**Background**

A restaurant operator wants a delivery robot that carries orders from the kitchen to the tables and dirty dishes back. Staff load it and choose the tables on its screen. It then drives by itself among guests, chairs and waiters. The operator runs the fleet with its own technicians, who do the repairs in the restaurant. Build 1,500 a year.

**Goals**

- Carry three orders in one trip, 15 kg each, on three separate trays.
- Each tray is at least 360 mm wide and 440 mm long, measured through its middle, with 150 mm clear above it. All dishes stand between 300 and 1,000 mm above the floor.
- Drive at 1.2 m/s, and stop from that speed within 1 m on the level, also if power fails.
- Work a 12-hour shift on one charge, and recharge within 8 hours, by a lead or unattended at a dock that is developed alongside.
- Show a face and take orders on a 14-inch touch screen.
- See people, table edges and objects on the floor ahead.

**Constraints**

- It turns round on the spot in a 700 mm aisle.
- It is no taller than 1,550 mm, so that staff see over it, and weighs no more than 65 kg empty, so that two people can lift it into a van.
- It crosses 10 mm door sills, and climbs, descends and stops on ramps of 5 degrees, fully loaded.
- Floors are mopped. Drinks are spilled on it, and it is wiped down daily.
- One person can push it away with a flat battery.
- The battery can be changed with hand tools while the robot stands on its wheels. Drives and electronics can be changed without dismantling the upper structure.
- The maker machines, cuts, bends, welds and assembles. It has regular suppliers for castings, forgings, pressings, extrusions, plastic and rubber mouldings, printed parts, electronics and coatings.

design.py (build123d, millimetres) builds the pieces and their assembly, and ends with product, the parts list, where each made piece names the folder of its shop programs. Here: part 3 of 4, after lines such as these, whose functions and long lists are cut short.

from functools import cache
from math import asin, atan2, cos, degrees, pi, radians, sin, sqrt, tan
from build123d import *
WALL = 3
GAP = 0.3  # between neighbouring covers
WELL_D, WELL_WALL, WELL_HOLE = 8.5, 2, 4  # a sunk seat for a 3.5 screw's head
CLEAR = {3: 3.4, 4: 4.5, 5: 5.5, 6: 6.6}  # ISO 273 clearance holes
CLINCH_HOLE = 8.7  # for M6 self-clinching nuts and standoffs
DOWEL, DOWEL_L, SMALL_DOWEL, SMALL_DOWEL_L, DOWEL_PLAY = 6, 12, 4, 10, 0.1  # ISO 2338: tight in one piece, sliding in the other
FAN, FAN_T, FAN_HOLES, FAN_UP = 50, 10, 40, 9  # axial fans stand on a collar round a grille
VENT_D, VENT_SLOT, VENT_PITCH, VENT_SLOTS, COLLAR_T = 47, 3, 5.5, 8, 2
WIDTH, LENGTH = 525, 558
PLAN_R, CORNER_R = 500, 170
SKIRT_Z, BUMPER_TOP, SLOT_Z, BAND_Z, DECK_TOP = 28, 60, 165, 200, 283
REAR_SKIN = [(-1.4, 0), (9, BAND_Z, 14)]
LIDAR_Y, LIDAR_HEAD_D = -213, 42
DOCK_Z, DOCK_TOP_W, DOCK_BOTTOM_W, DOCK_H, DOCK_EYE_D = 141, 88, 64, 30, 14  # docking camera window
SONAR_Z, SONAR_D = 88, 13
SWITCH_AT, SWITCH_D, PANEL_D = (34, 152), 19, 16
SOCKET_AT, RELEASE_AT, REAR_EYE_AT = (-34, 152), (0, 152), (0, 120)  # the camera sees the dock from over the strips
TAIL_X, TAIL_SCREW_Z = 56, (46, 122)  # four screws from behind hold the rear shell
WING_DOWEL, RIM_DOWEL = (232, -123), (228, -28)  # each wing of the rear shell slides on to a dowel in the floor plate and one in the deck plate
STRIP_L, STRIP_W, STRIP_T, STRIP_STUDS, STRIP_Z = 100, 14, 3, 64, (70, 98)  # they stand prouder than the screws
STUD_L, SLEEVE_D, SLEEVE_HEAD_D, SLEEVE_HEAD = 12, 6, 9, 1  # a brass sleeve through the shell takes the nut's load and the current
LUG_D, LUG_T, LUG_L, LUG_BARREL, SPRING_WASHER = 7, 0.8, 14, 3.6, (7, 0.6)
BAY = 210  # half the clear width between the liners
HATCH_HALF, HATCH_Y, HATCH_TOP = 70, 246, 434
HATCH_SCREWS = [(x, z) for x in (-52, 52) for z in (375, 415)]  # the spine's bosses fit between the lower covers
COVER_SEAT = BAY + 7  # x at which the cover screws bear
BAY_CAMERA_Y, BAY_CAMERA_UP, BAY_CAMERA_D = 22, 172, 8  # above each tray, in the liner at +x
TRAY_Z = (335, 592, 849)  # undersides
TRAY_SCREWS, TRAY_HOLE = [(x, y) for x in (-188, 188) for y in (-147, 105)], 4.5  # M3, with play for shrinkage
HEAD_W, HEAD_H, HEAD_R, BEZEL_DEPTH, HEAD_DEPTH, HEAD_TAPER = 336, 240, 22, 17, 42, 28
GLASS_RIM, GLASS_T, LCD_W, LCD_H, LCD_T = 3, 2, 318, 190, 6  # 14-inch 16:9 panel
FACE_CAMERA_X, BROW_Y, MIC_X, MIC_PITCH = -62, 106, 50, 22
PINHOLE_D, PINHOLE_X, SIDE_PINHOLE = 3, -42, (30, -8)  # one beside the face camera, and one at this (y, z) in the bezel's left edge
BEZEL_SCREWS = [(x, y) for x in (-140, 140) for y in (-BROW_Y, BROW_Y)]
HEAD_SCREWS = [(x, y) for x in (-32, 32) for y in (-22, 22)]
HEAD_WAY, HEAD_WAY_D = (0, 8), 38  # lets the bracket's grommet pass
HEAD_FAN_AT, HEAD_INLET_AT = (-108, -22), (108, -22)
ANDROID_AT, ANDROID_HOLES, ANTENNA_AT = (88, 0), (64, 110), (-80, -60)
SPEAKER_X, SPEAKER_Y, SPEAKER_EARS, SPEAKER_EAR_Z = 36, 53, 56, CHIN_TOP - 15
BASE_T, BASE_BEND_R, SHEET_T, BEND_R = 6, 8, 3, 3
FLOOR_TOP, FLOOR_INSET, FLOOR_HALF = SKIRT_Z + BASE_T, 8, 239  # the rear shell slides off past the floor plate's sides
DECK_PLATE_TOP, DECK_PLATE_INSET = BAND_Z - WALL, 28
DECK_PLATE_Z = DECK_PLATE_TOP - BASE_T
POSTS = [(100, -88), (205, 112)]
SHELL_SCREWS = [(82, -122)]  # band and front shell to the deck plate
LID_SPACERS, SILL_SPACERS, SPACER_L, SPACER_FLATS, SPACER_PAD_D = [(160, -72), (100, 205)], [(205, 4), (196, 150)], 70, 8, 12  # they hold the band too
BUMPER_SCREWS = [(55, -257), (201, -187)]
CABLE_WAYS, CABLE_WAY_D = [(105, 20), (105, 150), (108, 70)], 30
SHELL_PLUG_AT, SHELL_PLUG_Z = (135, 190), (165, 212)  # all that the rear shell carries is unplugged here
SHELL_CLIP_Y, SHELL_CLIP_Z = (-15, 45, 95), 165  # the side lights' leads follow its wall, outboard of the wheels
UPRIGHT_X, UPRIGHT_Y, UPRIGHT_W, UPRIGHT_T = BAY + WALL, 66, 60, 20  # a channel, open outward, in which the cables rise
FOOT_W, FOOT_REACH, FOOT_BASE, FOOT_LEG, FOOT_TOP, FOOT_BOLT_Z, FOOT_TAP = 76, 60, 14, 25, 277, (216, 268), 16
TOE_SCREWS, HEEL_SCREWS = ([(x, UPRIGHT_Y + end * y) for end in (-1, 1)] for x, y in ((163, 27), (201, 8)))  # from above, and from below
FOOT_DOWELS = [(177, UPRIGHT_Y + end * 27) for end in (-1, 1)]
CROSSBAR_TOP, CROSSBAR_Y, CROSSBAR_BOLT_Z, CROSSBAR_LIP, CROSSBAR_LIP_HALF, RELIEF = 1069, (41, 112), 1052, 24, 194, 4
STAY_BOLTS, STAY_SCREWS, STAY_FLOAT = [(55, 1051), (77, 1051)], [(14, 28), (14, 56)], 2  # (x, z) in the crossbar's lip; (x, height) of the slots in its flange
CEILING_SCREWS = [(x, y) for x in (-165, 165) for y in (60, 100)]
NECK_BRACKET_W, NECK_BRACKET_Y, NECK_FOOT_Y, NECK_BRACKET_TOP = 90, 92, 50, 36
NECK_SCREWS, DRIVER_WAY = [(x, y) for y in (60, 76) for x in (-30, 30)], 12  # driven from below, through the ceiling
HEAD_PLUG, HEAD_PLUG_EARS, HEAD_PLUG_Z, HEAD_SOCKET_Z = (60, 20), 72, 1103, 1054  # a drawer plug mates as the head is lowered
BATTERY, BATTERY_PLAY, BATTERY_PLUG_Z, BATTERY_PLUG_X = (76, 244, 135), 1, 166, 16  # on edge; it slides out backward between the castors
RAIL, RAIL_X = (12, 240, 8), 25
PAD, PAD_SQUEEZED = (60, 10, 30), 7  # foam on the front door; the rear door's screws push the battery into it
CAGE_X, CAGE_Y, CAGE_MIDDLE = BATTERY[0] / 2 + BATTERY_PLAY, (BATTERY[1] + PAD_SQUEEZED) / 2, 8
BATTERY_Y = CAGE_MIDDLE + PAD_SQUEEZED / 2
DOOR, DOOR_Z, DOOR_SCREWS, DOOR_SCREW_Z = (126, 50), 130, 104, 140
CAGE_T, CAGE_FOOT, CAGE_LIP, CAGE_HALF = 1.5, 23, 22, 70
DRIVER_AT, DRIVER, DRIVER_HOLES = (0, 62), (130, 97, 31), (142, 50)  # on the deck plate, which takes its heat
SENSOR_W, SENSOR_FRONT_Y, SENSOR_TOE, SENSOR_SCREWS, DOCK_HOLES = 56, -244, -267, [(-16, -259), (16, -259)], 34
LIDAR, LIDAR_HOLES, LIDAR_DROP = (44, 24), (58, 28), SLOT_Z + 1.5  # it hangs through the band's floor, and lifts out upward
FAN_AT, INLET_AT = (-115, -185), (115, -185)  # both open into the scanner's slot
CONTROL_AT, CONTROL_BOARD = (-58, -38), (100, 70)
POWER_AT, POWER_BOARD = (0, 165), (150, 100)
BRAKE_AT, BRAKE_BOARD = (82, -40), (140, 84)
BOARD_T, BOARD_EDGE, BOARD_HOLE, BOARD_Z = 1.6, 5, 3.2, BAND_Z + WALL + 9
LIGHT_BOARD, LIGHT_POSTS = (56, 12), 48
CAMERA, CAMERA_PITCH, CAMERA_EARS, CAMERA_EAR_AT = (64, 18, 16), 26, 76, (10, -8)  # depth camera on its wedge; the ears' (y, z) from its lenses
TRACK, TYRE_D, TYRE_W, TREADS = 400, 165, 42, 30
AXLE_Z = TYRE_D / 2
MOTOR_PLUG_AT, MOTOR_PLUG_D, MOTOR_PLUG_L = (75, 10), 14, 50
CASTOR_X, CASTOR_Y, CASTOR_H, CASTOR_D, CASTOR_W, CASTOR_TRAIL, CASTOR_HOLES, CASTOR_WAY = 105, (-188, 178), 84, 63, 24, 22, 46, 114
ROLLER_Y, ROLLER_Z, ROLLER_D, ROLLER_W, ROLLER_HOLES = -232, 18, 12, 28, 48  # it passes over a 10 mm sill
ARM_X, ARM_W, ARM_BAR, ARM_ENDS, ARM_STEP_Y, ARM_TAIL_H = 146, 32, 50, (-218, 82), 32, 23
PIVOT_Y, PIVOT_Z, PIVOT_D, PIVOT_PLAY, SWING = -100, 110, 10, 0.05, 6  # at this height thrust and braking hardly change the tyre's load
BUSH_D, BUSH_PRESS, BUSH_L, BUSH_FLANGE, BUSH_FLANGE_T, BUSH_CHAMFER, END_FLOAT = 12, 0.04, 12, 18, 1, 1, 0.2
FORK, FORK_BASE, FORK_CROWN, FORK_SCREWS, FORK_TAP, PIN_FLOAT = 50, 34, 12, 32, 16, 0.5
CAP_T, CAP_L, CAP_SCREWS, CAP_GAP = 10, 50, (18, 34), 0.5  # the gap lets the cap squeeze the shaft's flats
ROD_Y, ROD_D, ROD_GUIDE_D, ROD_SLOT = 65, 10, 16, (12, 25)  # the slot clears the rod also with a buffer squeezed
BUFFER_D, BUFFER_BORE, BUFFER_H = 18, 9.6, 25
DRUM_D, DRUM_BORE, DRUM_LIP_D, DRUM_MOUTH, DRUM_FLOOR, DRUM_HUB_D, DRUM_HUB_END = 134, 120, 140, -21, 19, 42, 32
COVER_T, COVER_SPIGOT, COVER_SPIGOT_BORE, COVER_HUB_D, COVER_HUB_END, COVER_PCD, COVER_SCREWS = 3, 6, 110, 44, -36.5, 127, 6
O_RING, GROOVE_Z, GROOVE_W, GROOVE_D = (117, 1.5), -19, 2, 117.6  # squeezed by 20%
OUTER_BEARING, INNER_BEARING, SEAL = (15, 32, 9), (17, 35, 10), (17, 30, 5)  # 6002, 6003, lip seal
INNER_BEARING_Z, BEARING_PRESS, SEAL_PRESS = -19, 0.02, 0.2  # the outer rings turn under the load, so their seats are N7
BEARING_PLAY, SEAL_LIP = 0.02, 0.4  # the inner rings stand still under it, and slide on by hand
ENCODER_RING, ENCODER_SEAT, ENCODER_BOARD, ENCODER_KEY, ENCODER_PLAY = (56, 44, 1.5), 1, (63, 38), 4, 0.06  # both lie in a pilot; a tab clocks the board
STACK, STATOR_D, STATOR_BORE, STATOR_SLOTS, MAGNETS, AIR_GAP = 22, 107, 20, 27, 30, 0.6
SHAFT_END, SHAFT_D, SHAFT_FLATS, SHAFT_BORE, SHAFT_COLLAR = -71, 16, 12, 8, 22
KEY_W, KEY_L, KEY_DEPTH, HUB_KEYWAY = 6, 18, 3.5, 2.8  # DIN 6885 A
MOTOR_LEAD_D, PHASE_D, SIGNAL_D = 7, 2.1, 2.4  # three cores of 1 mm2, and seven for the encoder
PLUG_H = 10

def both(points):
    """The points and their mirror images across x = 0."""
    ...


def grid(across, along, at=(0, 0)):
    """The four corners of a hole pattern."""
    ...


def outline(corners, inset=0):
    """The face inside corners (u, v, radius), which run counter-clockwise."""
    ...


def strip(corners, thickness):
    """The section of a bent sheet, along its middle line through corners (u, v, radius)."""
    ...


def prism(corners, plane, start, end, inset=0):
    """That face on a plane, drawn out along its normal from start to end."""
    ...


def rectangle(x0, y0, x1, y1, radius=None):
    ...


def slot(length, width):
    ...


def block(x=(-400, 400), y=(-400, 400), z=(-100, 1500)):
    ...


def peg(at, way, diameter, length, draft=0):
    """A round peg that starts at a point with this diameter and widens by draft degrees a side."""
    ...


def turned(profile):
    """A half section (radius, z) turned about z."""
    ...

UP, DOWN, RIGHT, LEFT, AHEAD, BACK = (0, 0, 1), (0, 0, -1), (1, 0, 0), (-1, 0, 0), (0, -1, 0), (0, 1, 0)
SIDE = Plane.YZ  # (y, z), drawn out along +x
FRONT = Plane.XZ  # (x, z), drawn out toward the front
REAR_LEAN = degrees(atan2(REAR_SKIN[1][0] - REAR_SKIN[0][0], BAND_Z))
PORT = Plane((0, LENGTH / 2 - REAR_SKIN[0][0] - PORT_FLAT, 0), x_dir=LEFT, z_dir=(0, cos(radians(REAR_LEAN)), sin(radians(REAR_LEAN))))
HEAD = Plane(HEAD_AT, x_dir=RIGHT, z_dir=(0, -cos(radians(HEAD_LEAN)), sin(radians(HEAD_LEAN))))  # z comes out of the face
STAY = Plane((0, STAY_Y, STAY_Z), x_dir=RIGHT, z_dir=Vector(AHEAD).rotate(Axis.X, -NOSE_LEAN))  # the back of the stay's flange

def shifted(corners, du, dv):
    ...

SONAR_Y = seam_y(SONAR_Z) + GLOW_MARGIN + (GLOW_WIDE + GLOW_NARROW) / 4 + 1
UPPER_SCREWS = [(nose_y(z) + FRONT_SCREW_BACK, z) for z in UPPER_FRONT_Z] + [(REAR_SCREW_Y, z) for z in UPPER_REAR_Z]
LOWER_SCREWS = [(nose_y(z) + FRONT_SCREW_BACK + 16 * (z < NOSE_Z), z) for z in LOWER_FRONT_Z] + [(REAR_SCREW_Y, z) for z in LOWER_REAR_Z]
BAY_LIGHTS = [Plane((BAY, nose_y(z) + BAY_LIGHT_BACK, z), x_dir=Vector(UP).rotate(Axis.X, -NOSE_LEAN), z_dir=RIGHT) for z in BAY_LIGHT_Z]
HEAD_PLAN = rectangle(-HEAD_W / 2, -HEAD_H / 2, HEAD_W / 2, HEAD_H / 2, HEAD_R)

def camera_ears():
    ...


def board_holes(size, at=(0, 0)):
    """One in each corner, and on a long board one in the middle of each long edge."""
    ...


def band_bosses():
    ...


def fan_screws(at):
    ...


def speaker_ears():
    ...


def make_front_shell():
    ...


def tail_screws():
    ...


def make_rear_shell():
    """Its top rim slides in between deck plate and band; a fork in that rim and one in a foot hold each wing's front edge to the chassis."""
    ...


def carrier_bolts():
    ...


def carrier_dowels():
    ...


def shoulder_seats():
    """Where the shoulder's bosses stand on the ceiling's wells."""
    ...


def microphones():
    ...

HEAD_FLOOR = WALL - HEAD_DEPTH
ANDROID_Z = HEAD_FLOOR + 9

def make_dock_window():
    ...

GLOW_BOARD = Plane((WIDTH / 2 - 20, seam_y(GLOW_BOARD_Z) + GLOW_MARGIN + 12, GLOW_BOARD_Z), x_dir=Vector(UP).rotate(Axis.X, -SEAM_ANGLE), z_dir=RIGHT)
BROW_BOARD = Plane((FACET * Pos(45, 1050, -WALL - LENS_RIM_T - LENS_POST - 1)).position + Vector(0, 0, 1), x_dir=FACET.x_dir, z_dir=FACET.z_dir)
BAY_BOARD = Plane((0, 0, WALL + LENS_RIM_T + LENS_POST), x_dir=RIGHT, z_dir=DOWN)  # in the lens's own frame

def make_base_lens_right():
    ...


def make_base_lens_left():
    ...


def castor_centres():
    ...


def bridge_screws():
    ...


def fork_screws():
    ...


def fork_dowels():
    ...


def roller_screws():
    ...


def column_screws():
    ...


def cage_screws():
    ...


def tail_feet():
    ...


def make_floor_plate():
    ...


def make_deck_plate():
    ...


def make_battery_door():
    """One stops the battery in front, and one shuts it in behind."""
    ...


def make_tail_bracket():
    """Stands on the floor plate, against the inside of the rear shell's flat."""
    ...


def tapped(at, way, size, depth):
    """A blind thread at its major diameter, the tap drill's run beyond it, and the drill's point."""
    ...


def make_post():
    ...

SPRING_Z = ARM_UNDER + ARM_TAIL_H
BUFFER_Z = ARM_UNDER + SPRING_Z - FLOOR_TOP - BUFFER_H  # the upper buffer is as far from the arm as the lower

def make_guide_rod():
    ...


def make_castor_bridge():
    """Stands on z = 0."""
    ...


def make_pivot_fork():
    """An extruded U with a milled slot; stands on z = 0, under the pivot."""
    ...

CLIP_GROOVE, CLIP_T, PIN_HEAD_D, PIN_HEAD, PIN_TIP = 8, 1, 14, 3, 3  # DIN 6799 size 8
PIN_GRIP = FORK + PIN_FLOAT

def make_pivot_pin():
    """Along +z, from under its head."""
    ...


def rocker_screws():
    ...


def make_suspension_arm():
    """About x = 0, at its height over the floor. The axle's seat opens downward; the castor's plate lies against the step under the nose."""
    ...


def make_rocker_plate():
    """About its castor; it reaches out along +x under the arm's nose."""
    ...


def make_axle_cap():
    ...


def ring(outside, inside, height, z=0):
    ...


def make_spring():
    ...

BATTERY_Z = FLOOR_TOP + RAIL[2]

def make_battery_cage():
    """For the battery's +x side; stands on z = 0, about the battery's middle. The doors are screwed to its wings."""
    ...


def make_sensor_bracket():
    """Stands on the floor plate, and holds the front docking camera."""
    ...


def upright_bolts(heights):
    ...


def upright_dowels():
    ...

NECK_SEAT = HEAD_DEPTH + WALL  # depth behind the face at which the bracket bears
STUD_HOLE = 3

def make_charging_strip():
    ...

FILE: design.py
# ================================================================ hub motor, along z
OUTER_BEARING_END = DRUM_FLOOR + OUTER_BEARING[2]
INNER_BEARING_END = INNER_BEARING_Z - INNER_BEARING[2]
SEAL_END = INNER_BEARING_END - SEAL[2] - 0.6
COVER_FACE = DRUM_MOUTH - COVER_T
COVER_TAP = 9
LEAD_WAY_Z, LEAD_WAY_D = -15, 6  # the motor's leads leave the shaft's bore here, two to each side
FLATS_END = COVER_HUB_END - 1
DRUM_SEAT_R, COVER_SEAT_R = (OUTER_BEARING[1] - BEARING_PRESS) / 2, (INNER_BEARING[1] - BEARING_PRESS) / 2
INNER_SEAT_R, OUTER_SEAT_R, RING_SEAT_R = (INNER_BEARING[0] - BEARING_PLAY) / 2, (OUTER_BEARING[0] - BEARING_PLAY) / 2, (ENCODER_RING[0] + ENCODER_PLAY) / 2
DRUM_OUTSIDE = [(DRUM_HUB_D / 2 - 1, DRUM_HUB_END), (DRUM_HUB_D / 2, DRUM_HUB_END - 1), (DRUM_HUB_D / 2, TYRE_W / 2 + COVER_T), (DRUM_LIP_D / 2 - 0.5, TYRE_W / 2 + COVER_T), (DRUM_LIP_D / 2, TYRE_W / 2 + COVER_T - 0.5)]
DRUM_RIM = [(DRUM_D / 2 - 0.8, DRUM_MOUTH), (DRUM_D / 2, DRUM_MOUTH + 0.8), (DRUM_D / 2, TYRE_W / 2), (DRUM_LIP_D / 2, TYRE_W / 2)]
DRUM_INSIDE = [(DRUM_BORE / 2 + 0.5, DRUM_MOUTH), (DRUM_BORE / 2, DRUM_MOUTH + 1.2), (DRUM_BORE / 2, STACK / 2), (DRUM_BORE / 2 - 3, STACK / 2), (DRUM_BORE / 2 - 3, DRUM_FLOOR),
               (DRUM_SEAT_R + 0.5, DRUM_FLOOR), (DRUM_SEAT_R, DRUM_FLOOR + 0.5), (DRUM_SEAT_R, OUTER_BEARING_END), (13, OUTER_BEARING_END), (13, OUTER_BEARING_END + 1.5)]
COVER_OUTSIDE = [(COVER_HUB_D / 2 - 1, COVER_HUB_END), (COVER_HUB_D / 2, COVER_HUB_END + 1), (COVER_HUB_D / 2, COVER_FACE), (DRUM_LIP_D / 2 - 0.5, COVER_FACE), (DRUM_LIP_D / 2, COVER_FACE + 0.5)]
SPIGOT_END = DRUM_MOUTH + COVER_SPIGOT
COVER_RIM = [(DRUM_BORE / 2 - 0.52, SPIGOT_END), (DRUM_BORE / 2 - 0.02, SPIGOT_END - 0.5), (DRUM_BORE / 2 - 0.02, DRUM_MOUTH), (DRUM_LIP_D / 2, DRUM_MOUTH)]
COVER_INSIDE = [(COVER_SPIGOT_BORE / 2, SPIGOT_END), (COVER_SPIGOT_BORE / 2, INNER_BEARING_Z + ENCODER_SEAT), (RING_SEAT_R, INNER_BEARING_Z + ENCODER_SEAT), (RING_SEAT_R, INNER_BEARING_Z),
                (COVER_SEAT_R + 0.5, INNER_BEARING_Z), (COVER_SEAT_R, INNER_BEARING_Z - 0.5), (COVER_SEAT_R, INNER_BEARING_END), (SEAL[1] / 2 + 0.3, INNER_BEARING_END),
                (SEAL[1] / 2, INNER_BEARING_END - 0.3), (SEAL[1] / 2, SEAL_END), (10, SEAL_END), (10, COVER_HUB_END)]
SHAFT_TIP, SHAFT_SHOULDER = OUTER_BEARING_END - 0.5, DRUM_FLOOR - END_FLOAT  # the float keeps the cover's screws from loading the bearings
SHAFT_INBOARD = [(SHAFT_D / 2 - 0.8, SHAFT_END), (SHAFT_D / 2, SHAFT_END + 0.8), (SHAFT_D / 2, FLATS_END), (INNER_SEAT_R, FLATS_END + 1.5), (INNER_SEAT_R, INNER_BEARING_Z), (SHAFT_COLLAR / 2, INNER_BEARING_Z)]
SHAFT_OUTBOARD = [(OUTER_SEAT_R - 0.6, SHAFT_TIP), (OUTER_SEAT_R, SHAFT_TIP - 0.6), (OUTER_SEAT_R, SHAFT_SHOULDER), (STATOR_BORE / 2 - 0.5, SHAFT_SHOULDER),
                  (STATOR_BORE / 2 + 0.02, SHAFT_SHOULDER - 2), (STATOR_BORE / 2 + 0.02, -STACK / 2), (SHAFT_COLLAR / 2, -STACK / 2)]  # the stator is 0.04 tight
SHAFT_BORE_END = LEAD_WAY_Z + SHAFT_BORE / 2


def cover_screws():
    return [(COVER_PCD / 2 * cos(2 * pi * k / COVER_SCREWS), COVER_PCD / 2 * sin(2 * pi * k / COVER_SCREWS)) for k in range(COVER_SCREWS)]

def make_motor_drum():
    with BuildPart() as drum:
        with BuildSketch(Plane.XZ):
            Polygon(*DRUM_RIM, *DRUM_OUTSIDE[::-1], (0, DRUM_HUB_END), (0, DRUM_INSIDE[-1][1]), *DRUM_INSIDE[::-1], align=None)
        revolve(axis=Axis.Z)
        add([tapped((x, y, DRUM_MOUTH), UP, 3, COVER_TAP) for x, y in cover_screws()], mode=Mode.SUBTRACT)
    return drum.part


def make_motor_cover():
    with BuildPart() as cover:
        with BuildSketch(Plane.XZ):
            Polygon(*COVER_OUTSIDE, *COVER_RIM[::-1], *COVER_INSIDE, align=None)
        revolve(axis=Axis.Z)
        add(turned(rectangle(GROOVE_D / 2, GROOVE_Z, DRUM_BORE / 2, GROOVE_Z + GROOVE_W)), mode=Mode.SUBTRACT)
        with Locations(cover_screws()):
            Hole(CLEAR[3] / 2)
    return cover.part


KEY_SEAT = Plane((0, KEY_DEPTH - STATOR_BORE / 2, 0), x_dir=UP, z_dir=AHEAD)


def make_motor_shaft():
    bore = SHAFT_BORE / 2
    with BuildPart() as shaft:
        with BuildSketch(Plane.XZ):
            Polygon(*SHAFT_INBOARD, *SHAFT_OUTBOARD[::-1], (0, SHAFT_TIP), (0, SHAFT_BORE_END + bore * tan(radians(20))), (bore, SHAFT_BORE_END), (bore, SHAFT_END), align=None)
        revolve(axis=Axis.Z)
        add([block((-10, 10), (y, y + 5), (SHAFT_END - 1, FLATS_END)) for y in (SHAFT_FLATS / 2, -SHAFT_FLATS / 2 - 5)], mode=Mode.SUBTRACT)
        add(peg((0, -SHAFT_COLLAR / 2, LEAD_WAY_Z), BACK, LEAD_WAY_D, SHAFT_COLLAR), mode=Mode.SUBTRACT)
        with BuildSketch(KEY_SEAT):
            SlotOverall(KEY_L, KEY_W)
        extrude(amount=KEY_W, mode=Mode.SUBTRACT)
    return shaft.part


def make_tyre():
    r, half = TYRE_D / 2, TYRE_W / 2
    with BuildPart() as tyre:
        with BuildSketch(Plane.XZ):
            add(outline([(DRUM_D / 2, -half), (r, -half, 7), (r, half, 7), (DRUM_D / 2, half)]))
        revolve(axis=Axis.Z)
        for side in (-1, 1):  # sipes run in from each shoulder, and leave a rib in the middle
            with BuildSketch(Plane.XY.offset(side * 4)):
                with PolarLocations(r, TREADS, start_angle=90 / TREADS * (2 + side)):
                    Circle(1.8)
            extrude(amount=side * half, mode=Mode.SUBTRACT)
    return tyre.part


# ================================================================ circuit boards
def board(size, holes=()):
    with BuildPart() as part:
        with BuildSketch():
            RectangleRounded(*size, 2)
            if holes:
                with Locations(holes):
                    Circle(BOARD_HOLE / 2, mode=Mode.SUBTRACT)
        extrude(amount=BOARD_T)
    return part.part


def make_power_board():
    return board(POWER_BOARD, board_holes(POWER_BOARD))


def make_control_board():
    return board(CONTROL_BOARD, board_holes(CONTROL_BOARD))


def make_brake_board():
    return board(BRAKE_BOARD, board_holes(BRAKE_BOARD))


def make_light_board():
    return board(LIGHT_BOARD)


# ================================================================ bought parts
CENTRED_UP = (Align.CENTER, Align.CENTER, Align.MIN)
HEADS = {  # head diameter, head height, across the key's flats
    "ISO7380": {4: (7.6, 2.2, 2.5), 5: (9.5, 2.75, 3), 6: (10.5, 3.3, 4)},
    "FLANGED": {3: (6.9, 1.65, 2), 4: (9.4, 2.2, 2.5), 5: (11.8, 2.75, 3)},  # ISO 7380-2
    "ISO4762": {3: (5.5, 3, 2.5), 6: (10, 6, 5)},
    "ISO7045": {3: (5.6, 2.4, 0)},
    "TAPPING": {2.9: (5.5, 2.4, 0), 3.5: (6.6, 2.9, 0)},
}


def make_screw(kind, size, length):
    head, high, key = HEADS[kind][size]
    r, tip = size / 2, (0.8 * size, 0.1 * size) if kind == "TAPPING" else (0.1 * size, 0.4 * size)
    crown = {"ISO7380": [(head / 2, 0.5 * high, 0.6 * high), (0.2 * head, high)], "ISO4762": [(head / 2, 0.9 * high), (0.45 * head, high)],
             "FLANGED": [(head / 2, 0.4 * high), (0.4 * head, 0.4 * high), (0.34 * head, 0.8 * high, high), (0.2 * head, high)]}.get(kind, [(head / 2, high, 0.45 * high)])
    with BuildPart() as screw:
        with BuildSketch(Plane.XZ):
            add(outline([(0, -length), (tip[1], -length), (r, tip[0] - length), (r, 0), (head / 2, 0), *crown, (0, high)]))
        revolve(axis=Axis.Z)
        with BuildSketch(Plane.XY.offset(high)):
            if key:
                RegularPolygon(key / 2, 6, major_radius=False)
            else:
                Rectangle(0.5 * head, 0.12 * head)
                Rectangle(0.12 * head, 0.5 * head)
        extrude(amount=-0.55 * high, mode=Mode.SUBTRACT)
    return screw.part


def make_nut(size, flats, height):
    with BuildPart() as nut:
        with BuildSketch():
            RegularPolygon(flats / 2, 6, major_radius=False)
            Circle(size / 2, mode=Mode.SUBTRACT)
        extrude(amount=height)
    return nut.part


def make_clinch_nut():
    return turned([(3, -0.9), (CLINCH_HOLE / 2, -0.9), (CLINCH_HOLE / 2, 0), (5.5, 0), (5.5, 4), (3, 4)])


def make_standoff():
    return ring(CLINCH_HOLE, 6, SHEET_T + WALL)


def make_dowel(diameter, length):
    r, lead_in = diameter / 2, diameter / 10
    return turned([(0, 0), (r - lead_in, 0), (r, lead_in), (r, length - lead_in), (r - lead_in, length), (0, length)])


def make_key():
    with BuildPart() as key:
        with BuildSketch():
            SlotOverall(KEY_L, KEY_W)
        extrude(amount=KEY_W)
    return key.part


def make_o_ring():
    bore, cord = O_RING
    with BuildPart() as seal:
        Torus((bore + cord) / 2, cord / 2)
    return seal.part


def make_lead_bung():
    bore, stem = MOTOR_LEAD_D / 2, SHAFT_BORE / 2 + 0.2
    return turned([(bore, -1.5), (5.5, -1.5), (5.5, 0), (stem, 0), (stem, 7), (stem - 0.4, 8), (bore, 8)])


def make_lead_bush():
    bore, stem = LEAD_WAY_D / 2 - 0.5, LEAD_WAY_D / 2 + 0.05
    return turned([(bore, -6), (stem, -6), (stem, 0), (stem + 0.7, 0), (stem + 0.7, 0.8), (bore, 0.8)])


def make_motor_plug():
    """Lies along y in its holder, on z = 0."""
    with BuildPart() as plug:
        Box(MOTOR_PLUG_D + 6, 20, MOTOR_PLUG_D / 2, align=CENTRED_UP)
        add(peg((0, -MOTOR_PLUG_L / 2, MOTOR_PLUG_D / 2 + 1), BACK, MOTOR_PLUG_D, MOTOR_PLUG_L))
    return plug.part


def make_shell_plug():
    """Snaps into the deck plate from above."""
    r, (low, high) = CABLE_WAY_D / 2, SHELL_PLUG_Z
    return turned([(0, low), (r - 1, low), (r - 1, DECK_PLATE_Z - 3), (r + 0.5, DECK_PLATE_Z), (r, DECK_PLATE_Z), (r, DECK_PLATE_TOP), (r + 2, DECK_PLATE_TOP),
                   (r + 2, DECK_PLATE_TOP + 2), (r - 1, DECK_PLATE_TOP + 2), (r - 1, high), (0, high)])


HEAD_PLUG_Y, HEAD_PLUG_JOINT = CROSSBAR_Y[1] + HEAD_PLUG[1] / 2, CROSSBAR_TOP + 6


def plug_half(back, ear_z, z):
    """Half of the drawer plug, and its ears on an upright face at y = back."""
    width, depth = HEAD_PLUG
    with BuildPart() as half:
        add(block((-width / 2, width / 2), (HEAD_PLUG_Y - depth / 2, HEAD_PLUG_Y + depth / 2), z))
        add(block((-width / 2, width / 2), (back, HEAD_PLUG_Y), (ear_z - 6, ear_z + 6)))
        with BuildSketch(FRONT.offset(-back)):
            with Locations((0, ear_z)):
                RectangleRounded(HEAD_PLUG_EARS + 10, 12, 3)
            with Locations(both([(HEAD_PLUG_EARS / 2, ear_z)])):
                Circle(CLEAR[3] / 2, mode=Mode.SUBTRACT)
        extrude(amount=-3)
    return half.part


def plug_nose(play=0):
    width, depth = HEAD_PLUG
    return prism(rectangle(4 - width / 2, HEAD_PLUG_Y - depth / 2 + 4, width / 2 - 4, HEAD_PLUG_Y + depth / 2 - 4, 3), Plane.XY, HEAD_PLUG_JOINT - 10 - play, HEAD_PLUG_JOINT + 1, -play)


def make_head_socket():
    return plug_half(CROSSBAR_Y[1], HEAD_SOCKET_Z, (HEAD_SOCKET_Z - 6, HEAD_PLUG_JOINT)) - plug_nose(0.3)


def make_head_plug():
    return plug_half(NECK_BRACKET_Y + BASE_T, HEAD_PLUG_Z, (HEAD_PLUG_JOINT + 1, HEAD_PLUG_Z + 6)) + plug_nose()


def make_cable_clip():
    """Sticks to x = 0; the cables pass along z."""
    with BuildPart() as clip:
        with BuildSketch():
            add(strip([(0.75, -15), (0.75, 14, 2), (11.5, 14, 2), (11.5, -13, 2), (5, -13)], 1.5))
        extrude(amount=6, both=True)
    return clip.part


def make_stud():
    return turned([(0, 0), (STUD_HOLE / 2, 0), (STUD_HOLE / 2, STUD_L), (0, STUD_L)])


def make_stud_sleeve():
    bore, r, head, top = BOARD_HOLE / 2, SLEEVE_D / 2, SLEEVE_HEAD_D / 2, WALL + SLEEVE_HEAD
    return turned([(bore, 0), (r, 0), (r, WALL), (head, WALL), (head, top), (bore, top)])


def make_ring_terminal():
    """Its barrel points along +x."""
    with BuildPart() as lug:
        with BuildSketch():
            Circle(LUG_D / 2)
            Rectangle(LUG_L, LUG_BARREL, align=(Align.MIN, Align.CENTER))
            Circle(BOARD_HOLE / 2, mode=Mode.SUBTRACT)
        extrude(amount=LUG_T)
        add(peg((LUG_L, 0, (LUG_BARREL + LUG_T) / 2), LEFT, LUG_BARREL, LUG_L / 2))
    return lug.part


def make_washer_nut():
    diameter, thickness = SPRING_WASHER
    with BuildPart() as nut:
        add(ring(diameter, BOARD_HOLE, thickness))
        add(Pos(0, 0, thickness) * make_nut(3, 5.5, 2.4))
    return nut.part


def make_spacer():
    with BuildPart() as spacer:
        with BuildSketch():
            RegularPolygon(SPACER_FLATS / 2, 6, major_radius=False)
        extrude(amount=SPACER_L)
        add(peg((0, 0, 0), DOWN, 4, 10))
        add(peg((0, 0, SPACER_L), DOWN, 4, 13), mode=Mode.SUBTRACT)
    return spacer.part


def make_clip():
    with BuildPart() as clip:
        add(ring(16, CLIP_GROOVE, CLIP_T))
        add(prism([(0, -3.2), (9, -4.2), (9, 4.2), (0, 3.2)], Plane.XY, 0, CLIP_T), mode=Mode.SUBTRACT)
    return clip.part


def make_bush():
    r, outside = PIVOT_D / 2, (BUSH_D + BUSH_PRESS) / 2
    return turned([(r, -BUSH_L + BUSH_FLANGE_T), (outside, -BUSH_L + BUSH_FLANGE_T), (outside, 0), (BUSH_FLANGE / 2, 0), (BUSH_FLANGE / 2, BUSH_FLANGE_T), (r, BUSH_FLANGE_T)])


def make_grommet():
    r, bore = CABLE_WAY_D / 2, CABLE_WAY_D / 2 - 3
    return turned([(bore, -3), (r - 1, -3), (r + 1, 0), (r, 0), (r, BASE_T), (r + 3, BASE_T), (r + 3, BASE_T + 2, 1), (bore, BASE_T + 2, 1)])


def bearing_rings(sizes):
    bore, outside, width = sizes
    step = bore + 0.32 * (outside - bore)
    return ring(step, bore, width), ring(outside, step + 0.2, width)


def make_stator():
    """A wound lamination stack on an aluminium spider."""
    yoke, half, pilot_r = 33, STACK / 2, (ENCODER_BOARD[0] + ENCODER_PLAY) / 2
    with BuildPart() as stator:
        add(turned([(STATOR_BORE / 2, -half), (15, -half), (15, -2), (yoke - 3, -2), (yoke - 3, -half - 3.4), (pilot_r, -half - 3.4), (pilot_r, -half - 5), (yoke, -half - 5), (yoke, -half), (yoke + 4, -half),
                    (yoke + 4, half), (yoke - 3, half), (yoke - 3, 2), (15, 2), (15, half), (STATOR_BORE / 2, half)]))
        with BuildSketch():
            Circle(STATOR_D / 2)
            Circle(yoke + 3, mode=Mode.SUBTRACT)
            with PolarLocations(STATOR_D / 2 - 7, STATOR_SLOTS):
                Rectangle(18, 1.8, mode=Mode.SUBTRACT)
        extrude(amount=half, both=True)
        with PolarLocations(yoke + 11.5, STATOR_SLOTS, start_angle=180 / STATOR_SLOTS):
            Box(12, 6.5, STACK + 10)
        add(block((-KEY_W / 2, KEY_W / 2), (-STATOR_BORE / 2 - HUB_KEYWAY, 0), (-STACK, STACK)), mode=Mode.SUBTRACT)
        add(block((yoke - 3, yoke + 1), (-(ENCODER_KEY + ENCODER_PLAY) / 2, (ENCODER_KEY + ENCODER_PLAY) / 2), (-STACK, -half - 3.4)), mode=Mode.SUBTRACT)
    return stator.part


def make_encoder_board():
    with BuildPart() as encoder:
        with BuildSketch(Plane.XY.offset(-STACK / 2 - 5)):
            Circle(ENCODER_BOARD[0] / 2)
            with Locations((ENCODER_BOARD[0] / 2, 0)):
                Rectangle(3, ENCODER_KEY)
            Circle(ENCODER_BOARD[1] / 2, mode=Mode.SUBTRACT)
        extrude(amount=BOARD_T)
    return encoder.part


def make_magnet_ring():
    back = DRUM_BORE / 2 - 3
    with BuildPart() as rotor:
        with BuildSketch():
            Circle(DRUM_BORE / 2 - 0.03)
            Circle(STATOR_D / 2 + AIR_GAP, mode=Mode.SUBTRACT)
            with PolarLocations(back - 2, MAGNETS):
                Rectangle(4, 1, mode=Mode.SUBTRACT)
        extrude(amount=STACK / 2, both=True)
    return rotor.part


def make_castor_plate():
    with BuildPart() as plate:
        with BuildSketch(Plane.XY.offset(CASTOR_H)):
            RectangleRounded(60, 60, 6)
            with Locations(grid(CASTOR_HOLES, CASTOR_HOLES)):
                Circle(CLEAR[6] / 2, mode=Mode.SUBTRACT)
        extrude(amount=-2.5)
        add(turned([(0, CASTOR_H - 17), (9, CASTOR_H - 17), (9, CASTOR_H - 14.1), (5, CASTOR_H - 14.1), (5, CASTOR_H - 8), (21, CASTOR_H - 8, 2), (21, CASTOR_H - 2), (0, CASTOR_H - 2)]))
    return plate.part


def make_castor_fork():
    axle, top = CASTOR_D / 2, CASTOR_H - 8.05
    cheek = [(CASTOR_TRAIL - 5, axle - 8, 6), (CASTOR_TRAIL + 12, axle - 8, 6), (13, top - 2), (-13, top - 2), (-13, top - 14, 10)]
    with BuildPart() as fork:
        add(turned([(5.05, top - 6), (21, top - 6, 2), (21, top), (5.05, top)]))
        add([prism(cheek, SIDE, x, x + 2.5) for x in (CASTOR_W / 2 + 0.3, -CASTOR_W / 2 - 2.8)])
        add(peg((-CASTOR_W / 2 - 5, CASTOR_TRAIL, axle), RIGHT, 8, CASTOR_W + 10))
    return fork.part


def make_castor_wheel():
    r, half = CASTOR_D / 2, CASTOR_W / 2
    return turned([(4.05, -half), (10, -half), (12, 4 - half), (r - 10, 4 - half), (r - 8, -half), (r, -half, 5), (r, half, 5), (r - 8, half), (r - 10, half - 4), (12, half - 4), (10, half), (4.05, half)])


def make_roller_frame():
    with BuildPart() as frame:
        with BuildSketch(Plane.XY.offset(SKIRT_Z)):
            RectangleRounded(ROLLER_HOLES + 12, 22, 4)
            with Locations(both([(ROLLER_HOLES / 2, 0)])):
                Circle(CLEAR[4] / 2, mode=Mode.SUBTRACT)
        extrude(amount=-2)
        add([prism([(-7, ROLLER_Z - 5, 4), (7, ROLLER_Z - 5, 4), (11, SKIRT_Z - 1), (-11, SKIRT_Z - 1)], SIDE, x, x + 2) for x in (ROLLER_W / 2 + 0.3, -ROLLER_W / 2 - 2.3)])
        add(peg((-ROLLER_W / 2 - 1, 0, ROLLER_Z), RIGHT, 5, ROLLER_W + 2))
    return frame.part


def make_battery():
    """Its keyed sockets for power and data stand out of its back."""
    with BuildPart() as pack:
        with BuildSketch():
            RectangleRounded(*BATTERY[:2], 6)
        extrude(amount=BATTERY[2])
        with Locations([(side * BATTERY_PLUG_X, BATTERY[1] / 2, BATTERY_PLUG_Z - BATTERY_Z) for side in (-1, 1)]):
            Box(16, 2 * PLUG_H, 9)
    return pack.part


def make_battery_rail():
    width, length, height = RAIL
    return prism([(-length / 2, 0), (length / 2, 0), (length / 2, height - 3), (length / 2 - 8, height), (-length / 2, height)], SIDE, -width / 2, width / 2)


def make_battery_pad():
    """Sticks under z = 0."""
    width, thickness, height = PAD
    return block((-width / 2, width / 2), (-height / 2, height / 2), (-thickness, 0))


def make_fan():
    with BuildPart() as fan:
        with BuildSketch():
            RectangleRounded(FAN, FAN, 4)
            Circle(VENT_D / 2, mode=Mode.SUBTRACT)
            with Locations(fan_screws((0, 0))):
                Circle(BOARD_HOLE / 2, mode=Mode.SUBTRACT)
        extrude(amount=FAN_T)
        Cylinder(11, FAN_T, align=CENTRED_UP)
        Box(FAN - 1, 3, 1.5, align=CENTRED_UP)
        with Locations((0, 0, FAN_T / 2 + 1)):
            with PolarLocations(16, 7):
                Box(12, 10, 0.8, rotation=(35, 0, 0))
    return fan.part


def make_driver():
    width, length, height = DRIVER
    with BuildPart() as driver:
        with BuildSketch():
            RectangleRounded(DRIVER_HOLES[0] + 12, length, 4)
            with Locations(grid(*DRIVER_HOLES)):
                Circle(CLEAR[4] / 2, mode=Mode.SUBTRACT)
        extrude(amount=2)
        add(block((-width / 2, width / 2), (-length / 2, length / 2), (1, height)))
        add(block((-width / 2 - 2, width / 2 + 2), (-16, 16), (15, 27)))  # the motors' sockets
        with Locations([(x, 0, height) for x in range(-48, 49, 12)]):
            Box(6, length, 8, mode=Mode.SUBTRACT)
    return driver.part


def make_lidar():
    """Its ears lie on z = 0, and its head hangs below."""
    (side, height), under, tip = LIDAR, BAND_Z + WALL + 1 - BOARD_Z, LIDAR_DROP - BOARD_Z
    with BuildPart() as lidar:
        with BuildSketch(Plane.XY.offset(under)):
            RectangleRounded(side, side, 6)
        extrude(amount=height)
        with BuildSketch():
            RectangleRounded(LIDAR_HOLES[0] + 8, LIDAR_HOLES[1] + 8, 4)
            with Locations(grid(*LIDAR_HOLES)):
                Circle(BOARD_HOLE / 2, mode=Mode.SUBTRACT)
        extrude(amount=BOARD_T)
        add(turned([(0, tip), (LIDAR_HEAD_D / 2, tip, 3), (LIDAR_HEAD_D / 2, under), (0, under)]))
    return lidar.part


def make_dock_camera():
    """Looks along +z."""
    with BuildPart() as camera:
        with BuildSketch():
            RectangleRounded(DOCK_HOLES + 10, 24, 3)
            with Locations(both([(DOCK_HOLES / 2, 0)])):
                Circle(CLEAR[3] / 2, mode=Mode.SUBTRACT)
        extrude(amount=3)
        Box(22, 20, 8, align=CENTRED_UP)
        Cylinder(7, 13, align=CENTRED_UP)
    return camera.part


def make_depth_camera():
    """Its lenses lie at the origin, and look along -y and downward."""
    (width, depth, height), (ear_y, ear_z) = CAMERA, CAMERA_EAR_AT
    face = FRONT.rotated((CAMERA_PITCH, 0, 0))
    with BuildPart() as camera:
        add(prism(rectangle(-width / 2, -height / 2, width / 2, height / 2, 4), face, -depth, 0))
        with BuildSketch(Plane((0, ear_y, ear_z))):
            RectangleRounded(CAMERA_EARS + 9, 10, 4)
            with Locations(both([(CAMERA_EARS / 2, 0)])):
                Circle(BOARD_HOLE / 2, mode=Mode.SUBTRACT)
        extrude(amount=1, both=True)
        add(block((6 - width / 2, width / 2 - 6), (ear_y - 5, ear_y + 5), (ear_z, 0)))
        add([face * peg((x, 0, 0), DOWN, 7, 1) for x in (-22, 0, 22)], mode=Mode.SUBTRACT)
    return camera.part


def computer(holes, sink_height):
    """A single-board computer with its sockets round the edge and a finned sink."""
    across, along = holes
    with BuildPart() as unit:
        add(board((across + 10, along + 10), grid(across, along)))
        Box(across - 16, along + 6, 9, align=CENTRED_UP)
        Box(across + 6, along - 16, 9, align=CENTRED_UP)
        Box(54, 54, sink_height, align=CENTRED_UP)
        with Locations([(x, 0, 11) for x in range(-21, 22, 7)]):
            Box(4, 54, 40, align=CENTRED_UP, mode=Mode.SUBTRACT)
    return unit.part


def make_display():
    with BuildPart() as display:
        add(prism(HEAD_PLAN, Plane.XY, -GLASS_T, 0, GLASS_RIM))
        add(block((-LCD_W / 2, LCD_W / 2), (-LCD_H / 2, LCD_H / 2), (-GLASS_T - LCD_T, -1)))
        with Locations(microphones()):
            Hole(1)
        with Locations((FACE_CAMERA_X, BROW_Y)):
            Hole(3)
        with Locations((PINHOLE_X, BROW_Y)):
            Hole(PINHOLE_D / 2)
    return display.part


def make_small_camera():
    """Its lens reaches along +z into a wall that stands on z = 0."""
    with BuildPart() as camera:
        add(block((-7, 7), (-7, 7), (-6, 0)))
        Cylinder(BAY_CAMERA_D / 2 - 0.1, 2.2, align=CENTRED_UP)
    return camera.part


def make_microphone_array():
    return block((-62, 62), (-5, 5), (-3, 0))


def make_sonar():
    return turned([(0, -14), (SONAR_D / 2 - 0.05, -14), (SONAR_D / 2 - 0.05, 0, 1), (0, 0)])


def make_speaker():
    """Hangs by its ears under z = 0, and sounds toward -y."""
    with BuildPart() as speaker:
        add(prism(rectangle(-23, -20, 23, 9, 4), FRONT, -11, 8))
        with BuildSketch():
            RectangleRounded(SPEAKER_EARS + 8, 8, 3)
            with Locations(both([(SPEAKER_EARS / 2, 0)])):
                Circle(BOARD_HOLE / 2, mode=Mode.SUBTRACT)
        extrude(amount=-2)
        add(prism(shifted(slot(38, 22), 0, -5.5), FRONT, 6, 9), mode=Mode.SUBTRACT)
    return speaker.part


def panel_part(thread, front, depth):
    """A round panel part whose flange lies on z = 0: its front (radius, z), a threaded neck, and a body behind."""
    return turned([(0, -depth), (thread / 2 - 1, -depth), (thread / 2 - 1, -12), (thread / 2, -12), (thread / 2, 0), *front, (0, front[-1][1])])


def make_power_switch():
    return panel_part(SWITCH_D, [(11, 0), (11, 1.5, 1), (8, 1.5), (8, 2.5, 0.5)], 28)


def make_charging_socket():
    return panel_part(PANEL_D, [(9.5, 0), (9.5, 2), (6, 2), (6, -6)], 22)


def make_release_button():
    return panel_part(SWITCH_D, [(11, 0), (11, 2, 1), (7, 2), (7, 1)], 36)


def make_rear_camera():
    return panel_part(PANEL_D, [(9.5, 0), (9.5, 2, 1), (5, 2), (4, 1)], 22)


def make_stop_button():
    return panel_part(PANEL_D, [(11, 0), (11, 8), (6, 8), (6, 13), (16, 13), (16, 26, 6)], 24)


def make_antenna():
    return block((-45, 45), (-10, 10), (0, 1))


# ================================================================ where things sit
SIDES = (-1, 1)  # left, right


def facing(at, way):
    return Plane(at, z_dir=way).location


def handed(plane, side):
    """A plane on the right, or its mirror image on the left."""
    flip = lambda v: (side * v.X, v.Y, v.Z)
    return Plane(flip(plane.origin), x_dir=flip(plane.x_dir), z_dir=flip(plane.z_dir)).location


def level(points, z, way=UP):
    return [facing((x, y, z), way) for x, y in points]


MOTORS = [Plane((side * TRACK / 2, 0, AXLE_Z), x_dir=(0, side, 0), z_dir=(side, 0, 0)).location for side in SIDES]
PIVOTS = [Pos(side * ARM_X, PIVOT_Y, PIVOT_Z) for side in SIDES]
CASTORS = [Pos(x, y, 0) for x, y in castor_centres()]
BAY_LENSES = [handed(plane, side) for side in SIDES for plane in BAY_LIGHTS]
LIGHT_BOARDS = [place * Pos(0, 0, -BOARD_T) for place in (*(handed(plane, side) for plane in (GLOW_BOARD, BROW_BOARD) for side in SIDES), *(lens_at * BAY_BOARD.location for lens_at in BAY_LENSES))]
STUDS = [PORT.location * Pos(side * STRIP_STUDS / 2, z, STRIP_T) * Rot(180, 0, 0) for z in STRIP_Z for side in SIDES]
SLEEVE_HEADS = [stud * Pos(0, 0, STRIP_T + WALL + SLEEVE_HEAD) for stud in STUDS]
SONAR_X = WIDTH / 2 - PLAN_R + sqrt((PLAN_R - REAR_SKIN[0][0] - SONAR_Z * tan(radians(REAR_LEAN))) ** 2 - SONAR_Y**2)
DOCK_CAMERA = Plane((0, SENSOR_FRONT_Y - SHEET_T, DOCK_Z), x_dir=RIGHT, z_dir=AHEAD).location
CAP_Z = AXLE_Z - SHAFT_FLATS / 2 - CAP_T
FACE = HEAD.location
DOORS = [Plane((0, CAGE_MIDDLE + end * CAGE_Y, DOOR_Z), x_dir=(-end, 0, 0), z_dir=(0, end, 0)).location for end in SIDES]
FANS = [Pos(*FAN_AT, BAND_Z + WALL + FAN_UP), FACE * Pos(*HEAD_FAN_AT, HEAD_FLOOR + FAN_UP)]


def from_bay(side, x, points):
    return [facing((side * x, y, z), (-side, 0, 0)) for y, z in points]


def on_the_shell(side, y, z=SHELL_CLIP_Z):
    """A plane on the inside of the rear shell's side wall: x points inward, and z along the wall."""
    radius = PLAN_R - REAR_SKIN[0][0] - z * tan(radians(REAR_LEAN)) - WALL / cos(radians(REAR_LEAN))
    out = Vector(side * sqrt(radius**2 - y**2), y).normalized()
    inward = -out * cos(radians(REAR_LEAN)) + Vector(DOWN) * sin(radians(REAR_LEAN))
    return Plane(Vector(side * (WIDTH / 2 - PLAN_R), 0, z) + out * (radius - 0.04), x_dir=inward, z_dir=out.cross(Vector(DOWN)))


def from_outside(side, heights):
    return [facing((side * (UPRIGHT_X + SHEET_T), y, z), (side, 0, 0)) for y, z in upright_bolts(heights)]


SCREW_KINDS = {  # machine screws come with a dry locking patch; flanged ones bear on plastic
    "Button screw M4x6": ("ISO7380", 4, 6), "Button screw M4x8": ("ISO7380", 4, 8), "Button screw M5x8": ("ISO7380", 5, 8),
    "Button screw M6x8": ("ISO7380", 6, 8), "Button screw M6x10": ("ISO7380", 6, 10), "Button screw M6x16": ("ISO7380", 6, 16), "Button screw M6x20": ("ISO7380", 6, 20),
    "Flanged screw M3x5": ("FLANGED", 3, 5), "Flanged screw M4x12": ("FLANGED", 4, 12), "Flanged screw M5x12": ("FLANGED", 5, 12),
    "Cap screw M3x10": ("ISO4762", 3, 10), "Cap screw M6x25": ("ISO4762", 6, 25), "Pan screw M3x8": ("ISO7045", 3, 8),
    "Cover screw": ("TAPPING", 3.5, 13), "Board screw": ("TAPPING", 2.9, 9.5), "Fan screw": ("TAPPING", 2.9, 19),
}

@cache
def screw_sets():
    """What each set of screws holds: (kind, places). A screw's head points along the z of its place."""
    columns, deck = column_screws(), BAND_Z + WALL + SPACER_L + WELL_WALL
    sets = {
        "roller": ("Button screw M4x8", level(roller_screws(), SKIRT_Z - 2, DOWN)),
        "bumper": ("Button screw M4x8", level(both(BUMPER_SCREWS), SKIRT_Z - WALL, DOWN)),
        "driver": ("Button screw M4x6", level(grid(*DRIVER_HOLES, DRIVER_AT), DECK_PLATE_TOP + 2)),
        "sensor bracket": ("Button screw M4x8", level(SENSOR_SCREWS, FLOOR_TOP + SHEET_T)),
        "rear shell": ("Button screw M4x8", [PORT.location * Pos(x, z, 0) for x, z in tail_screws()]),
        "shells": ("Flanged screw M4x12", level(both(SHELL_SCREWS), BAND_Z + WALL)),
        "deck cover": ("Flanged screw M4x12", level(both(LID_SPACERS), deck)),
        "deck sill": ("Flanged screw M4x12", level(both(SILL_SPACERS), deck)),
        "bridges": ("Button screw M5x8", level(bridge_screws(), FLOOR_TOP + SHEET_T)),
        "cages": ("Button screw M5x8", level(cage_screws(), FLOOR_TOP + CAGE_T)),
        "tail brackets": ("Button screw M5x8", level(tail_feet(), FLOOR_TOP + SHEET_T)),
        "head": ("Flanged screw M5x12", [FACE * Pos(x, y, WALL - HEAD_DEPTH) for x, y in HEAD_SCREWS]),
        "forks": ("Button screw M6x20", level(fork_screws(), SKIRT_Z, DOWN)),
        "toes": ("Button screw M6x20", level(both(TOE_SCREWS), DECK_PLATE_TOP + FOOT_BASE)),
        "heels": ("Button screw M6x20", level(both(HEEL_SCREWS), DECK_PLATE_Z, DOWN)),
        "neck bracket": ("Button screw M6x10", level(NECK_SCREWS, CROSSBAR_TOP - SHEET_T, DOWN)),
        "columns below": ("Button screw M6x16", level(columns, SKIRT_Z, DOWN)),
        "columns above": ("Button screw M6x16", level(columns, DECK_PLATE_TOP)),
        "head socket": ("Pan screw M3x8", [facing((side * HEAD_PLUG_EARS / 2, CROSSBAR_Y[1] + 3, HEAD_SOCKET_Z), BACK) for side in SIDES]),
        "head plug": ("Pan screw M3x8", [facing((side * HEAD_PLUG_EARS / 2, NECK_BRACKET_Y + BASE_T + 3, HEAD_PLUG_Z), BACK) for side in SIDES]),
        "dock camera": ("Pan screw M3x8", [DOCK_CAMERA * Pos(side * DOCK_HOLES / 2, 0, 3) for side in SIDES]),
        "stay": ("Button screw M5x8", [facing((x, CROSSBAR_Y[1] + SHEET_T, z), BACK) for x, z in both(STAY_BOLTS)]),
        "cover backs": ("Cover screw", [STAY.location * Pos(*at, SHEET_T) for at in both(STAY_SCREWS)]),
        "hatch": ("Cover screw", [facing((x, HATCH_Y, z), AHEAD) for x, z in HATCH_SCREWS]),
        "ceiling": ("Cover screw", level(CEILING_SCREWS, CROSSBAR_TOP)),
        "shoulder": ("Cover screw", [facing((x, y, z - WELL_WALL), DOWN) for x, y, z in shoulder_seats()]),
        "bezel": ("Cover screw", [FACE * facing((x, y, -BEZEL_DEPTH - 1 - WELL_WALL), DOWN) for x, y in BEZEL_SCREWS]),
        "boards": ("Board screw", level(band_bosses(), BOARD_Z + BOARD_T)),
        "depth cameras": ("Board screw", [facing(p + Vector(UP), UP) for p in camera_ears()]),
        "speakers": ("Board screw", level(speaker_ears(), SPEAKER_EAR_Z - 2, DOWN)),
        "android": ("Board screw", [FACE * Pos(x, y, ANDROID_Z + BOARD_T) for x, y in grid(*ANDROID_HOLES, ANDROID_AT)]),
    }
    for k, centre in enumerate(castor_centres(), 1):
        sets[f"castor {k}"] = ("Button screw M6x8" if centre[1] < 0 else "Button screw M6x10", level(grid(CASTOR_HOLES, CASTOR_HOLES, centre), CASTOR_H - 2.5, DOWN))
    for k, z in enumerate(TRAY_Z, 1):
        sets[f"tray {k}"] = ("Flanged screw M3x5", level(TRAY_SCREWS, z + WELL_WALL))
    for k, side in enumerate(SIDES, 1):
        sets[f"motor {k}"] = ("Cap screw M3x10", [MOTORS[k - 1] * facing((x, y, COVER_FACE), DOWN) for x, y in cover_screws()])
        sets[f"cap {k}"] = ("Cap screw M6x25", level(grid(*CAP_SCREWS, (side * ARM_X, 0)), CAP_Z, DOWN))
        sets[f"rocker {k}"] = ("Button screw M6x16", level([(side * x, y) for x, y in rocker_screws()], CASTOR_H, DOWN))
        sets[f"door {k}"] = ("Button screw M6x10", [DOORS[k - 1] * Pos(end * DOOR_SCREWS / 2, DOOR_SCREW_Z - DOOR_Z, SHEET_T) for end in SIDES])
        sets[f"fan {k}"] = ("Fan screw", [FANS[k - 1] * Pos(x, y, FAN_T) for x, y in fan_screws((0, 0))])
        sets[f"upright {k}"] = ("Button screw M6x16", from_outside(side, FOOT_BOLT_Z))
        sets[f"crossbar {k}"] = ("Button screw M6x10", from_outside(side, [CROSSBAR_BOLT_Z]))
        sets[f"carriers {k}"] = ("Button screw M6x10", from_bay(side, BAY - SHEET_T, carrier_bolts()))
        sets[f"covers {k}"] = ("Cover screw", from_bay(side, COVER_SEAT, UPPER_SCREWS + LOWER_SCREWS))
    return sets


def screw_copies(kind):
    screw = make_screw(*SCREW_KINDS[kind])
    return [place * screw for name, places in screw_sets().values() if name == kind for place in places]


def screw_names(purpose):
    kind, count = screw_sets()[purpose][0], 0
    for key, (name, places) in screw_sets().items():
        if key == purpose:
            return [f"{kind}-{count + k + 1}" for k in range(len(places))]
        count += len(places) * (name == kind)


def copies(piece, places):
    return [place * piece for place in places]


if __name__ == "__main__":
    outer_inner, outer_outer = bearing_rings(OUTER_BEARING)
    inner_inner, inner_outer = bearing_rings(INNER_BEARING)
    castor_wheels = [place * facing((0, CASTOR_TRAIL, CASTOR_D / 2), RIGHT) for place in CASTORS]
    clinch_nuts = [place for centre in castor_centres()[2:] for place in level(grid(CASTOR_HOLES, CASTOR_HOLES, centre), CASTOR_H + SHEET_T)]
    clinch_nuts += [place for side in SIDES for place in from_bay(side, UPRIGHT_X - SHEET_T, upright_bolts([CROSSBAR_BOLT_Z]))]
    clinch_nuts += [facing((side * DOOR_SCREWS / 2, CAGE_MIDDLE + end * (CAGE_Y - CAGE_T), DOOR_SCREW_Z), (0, -end, 0)) for side in SIDES for end in SIDES]
    dowels = level(fork_dowels(), SKIRT_Z + 1)
    dowels += [place for side in SIDES for place in (*level([(side * x, y) for x, y in FOOT_DOWELS], DECK_PLATE_Z + 1), *from_bay(side, UPRIGHT_X + SHEET_T + 1, upright_dowels()))]
    small_dowels = [place for side in SIDES for place in from_bay(side, BAY - SHEET_T + SMALL_DOWEL_L, carrier_dowels())]
    small_dowels += level(both([WING_DOWEL]), SKIRT_Z) + level(both([RIM_DOWEL]), BAND_Z - GAP, DOWN)
    uprights = [Pos(side * UPRIGHT_X, UPRIGHT_Y, 0) * Rot(0, 0, 90 - 90 * side) for side in SIDES]
    rods = level(both([(ARM_X, ROD_Y)]), FLOOR_TOP)
    assembly = Compound(children=[
        Pos(0, 0, SKIRT_Z) * make_floor_plate(),  # Floor plate-1
        Pos(0, 0, DECK_PLATE_Z) * make_deck_plate(),  # Deck plate-1
        *copies(make_post(), level(both(POSTS), FLOOR_TOP)),  # Post
        *copies(make_grommet(), [*level(both(CABLE_WAYS), DECK_PLATE_Z), FACE * Pos(*HEAD_WAY, -NECK_SEAT - BASE_T)]),  # Grommet
        *copies(make_shell_plug(), level(both([SHELL_PLUG_AT]), 0)),  # Shell plug
        *copies(make_castor_bridge(), [place * Pos(0, 0, FLOOR_TOP) for place in CASTORS[2:]]),  # Castor bridge
        *copies(make_tail_bracket(), [Pos(side * TAIL_X, 0, 0) for side in SIDES]),  # Tail bracket
        *copies(make_dowel(DOWEL, DOWEL_L), dowels),  # Dowel
        *copies(make_clinch_nut(), clinch_nuts),  # Clinch nut
        *copies(make_castor_plate(), CASTORS),  # Castor plate
        *copies(make_castor_fork(), CASTORS),  # Castor fork
        *copies(make_castor_wheel(), castor_wheels),  # Castor wheel
        Pos(0, ROLLER_Y, 0) * make_roller_frame(),  # Roller frame-1
        facing((0, ROLLER_Y, ROLLER_Z), RIGHT) * ring(ROLLER_D, 5.1, ROLLER_W, -ROLLER_W / 2),  # Roller-1
        *copies(make_pivot_fork(), [Pos(side * ARM_X, PIVOT_Y, FLOOR_TOP) * Rot(0, 0, 90 - 90 * side) for side in SIDES]),  # Pivot fork
        *copies(make_pivot_pin(), [pivot * facing((side * FORK / 2, 0, 0), (-side, 0, 0)) for pivot, side in zip(PIVOTS, SIDES)]),  # Pivot pin
        *copies(make_clip(), [pivot * Plane((side * (FORK / 2 - PIN_GRIP), 0, 0), x_dir=DOWN, z_dir=(-side, 0, 0)).location for pivot, side in zip(PIVOTS, SIDES)]),  # Pin clip
        *copies(make_suspension_arm(), [Pos(side * ARM_X, 0, 0) for side in SIDES]),  # Suspension arm
        *copies(make_rocker_plate(), [place * Pos(0, 0, CASTOR_H) * Rot(0, 0, 90 - 90 * side) for place, side in zip(CASTORS, SIDES)]),  # Rocker plate
        *copies(make_bush(), [pivot * facing((end * ARM_W / 2, 0, 0), (end, 0, 0)) for pivot in PIVOTS for end in SIDES]),  # Bush
        *copies(make_axle_cap(), [Pos(side * ARM_X, 0, CAP_Z) for side in SIDES]),  # Axle cap
        *copies(make_guide_rod(), rods),  # Guide rod
        *copies(ring(BUFFER_D, BUFFER_BORE, BUFFER_H), rods + level(both([(ARM_X, ROD_Y)]), BUFFER_Z)),  # Buffer
        *copies(make_spring(), level(both([(ARM_X, ROD_Y)]), SPRING_Z)),  # Spring
        *copies(make_motor_shaft(), MOTORS),  # Motor shaft
        *copies(make_key(), [motor * KEY_SEAT.location for motor in MOTORS]),  # Key
        *copies(make_lead_bung(), [motor * Pos(0, 0, SHAFT_END) for motor in MOTORS]),  # Lead bung
        *copies(make_lead_bush(), [motor * facing((0, end * SHAFT_COLLAR / 2, LEAD_WAY_Z), (0, end, 0)) for motor in MOTORS for end in SIDES]),  # Lead bush
        *copies(make_motor_plug(), level(both([MOTOR_PLUG_AT]), FLOOR_TOP)),  # Motor plug
        *copies(make_stator(), MOTORS),  # Stator
        *copies(make_encoder_board(), MOTORS),  # Encoder board
        *copies(make_motor_drum(), MOTORS),  # Motor drum
        *copies(make_magnet_ring(), MOTORS),  # Magnet ring
        *copies(make_motor_cover(), MOTORS),  # Motor cover
        *copies(make_o_ring(), [motor * Pos(0, 0, GROOVE_Z + GROOVE_W / 2) for motor in MOTORS]),  # Cover O-ring
        *copies(ring(*ENCODER_RING, INNER_BEARING_Z), MOTORS),  # Encoder ring
        *copies(make_tyre(), MOTORS),  # Tyre
        *copies(outer_inner, [motor * Pos(0, 0, DRUM_FLOOR) for motor in MOTORS]),  # Drum bearing inner ring
        *copies(outer_outer, [motor * Pos(0, 0, DRUM_FLOOR) for motor in MOTORS]),  # Drum bearing outer ring
        *copies(inner_inner, [motor * Pos(0, 0, INNER_BEARING_END) for motor in MOTORS]),  # Cover bearing inner ring
        *copies(inner_outer, [motor * Pos(0, 0, INNER_BEARING_END) for motor in MOTORS]),  # Cover bearing outer ring
        *copies(ring(SEAL[1] + SEAL_PRESS, SEAL[0] - SEAL_LIP, SEAL[2], SEAL_END), MOTORS),  # Shaft seal
        Pos(0, BATTERY_Y, BATTERY_Z) * make_battery(),  # Battery-1
        *copies(make_battery_rail(), [Pos(side * RAIL_X, BATTERY_Y, FLOOR_TOP) for side in SIDES]),  # Battery rail
        *copies(make_battery_door(), DOORS),  # Battery door
        *copies(make_battery_cage(), [Pos(0, CAGE_MIDDLE, FLOOR_TOP) * Rot(0, 0, turn) for turn in (180, 0)]),  # Battery cage
        DOORS[0] * make_battery_pad(),  # Battery pad-1
        Pos(*DRIVER_AT, DECK_PLATE_TOP) * make_driver(),  # Motor driver-1
        Location() * make_sensor_bracket(),  # Sensor bracket-1
        Pos(0, LIDAR_Y, BOARD_Z) * make_lidar(),  # Lidar-1
        DOCK_CAMERA * make_dock_camera(),  # Docking camera-1
        Location() * make_front_shell(),  # Front shell-1
        Location() * make_dock_window(),  # Docking window-1
        Location() * make_rear_shell(),  # Rear shell-1
        Location() * make_base_lens_left(),  # Base lens left-1
        Location() * make_base_lens_right(),  # Base lens right-1
        *copies(make_sonar(), [facing((side * SONAR_X, SONAR_Y, SONAR_Z), (side, 0, 0)) for side in SIDES]),  # Side sensor
        *copies(make_charging_strip(), [PORT.location * Pos(0, z, 0) for z in STRIP_Z]),  # Charging strip
        *copies(make_stud(), STUDS),  # Strip stud
        *copies(make_stud_sleeve(), [stud * Pos(0, 0, STRIP_T) for stud in STUDS]),  # Stud sleeve
        *copies(make_ring_terminal(), SLEEVE_HEADS[::2]),  # Ring terminal
        *copies(make_washer_nut(), [head * Pos(0, 0, lug) for head, lug in zip(SLEEVE_HEADS, (LUG_T, 0, LUG_T, 0))]),  # Nut M3
        PORT.location * Pos(*SWITCH_AT, 0) * make_power_switch(),  # Power switch-1
        *copies(make_nut(SWITCH_D, 22, 3), [PORT.location * Pos(*at, -WALL - 3) for at in (SWITCH_AT, RELEASE_AT)]),  # Switch nut
        PORT.location * Pos(*SOCKET_AT, 0) * make_charging_socket(),  # Charging socket-1
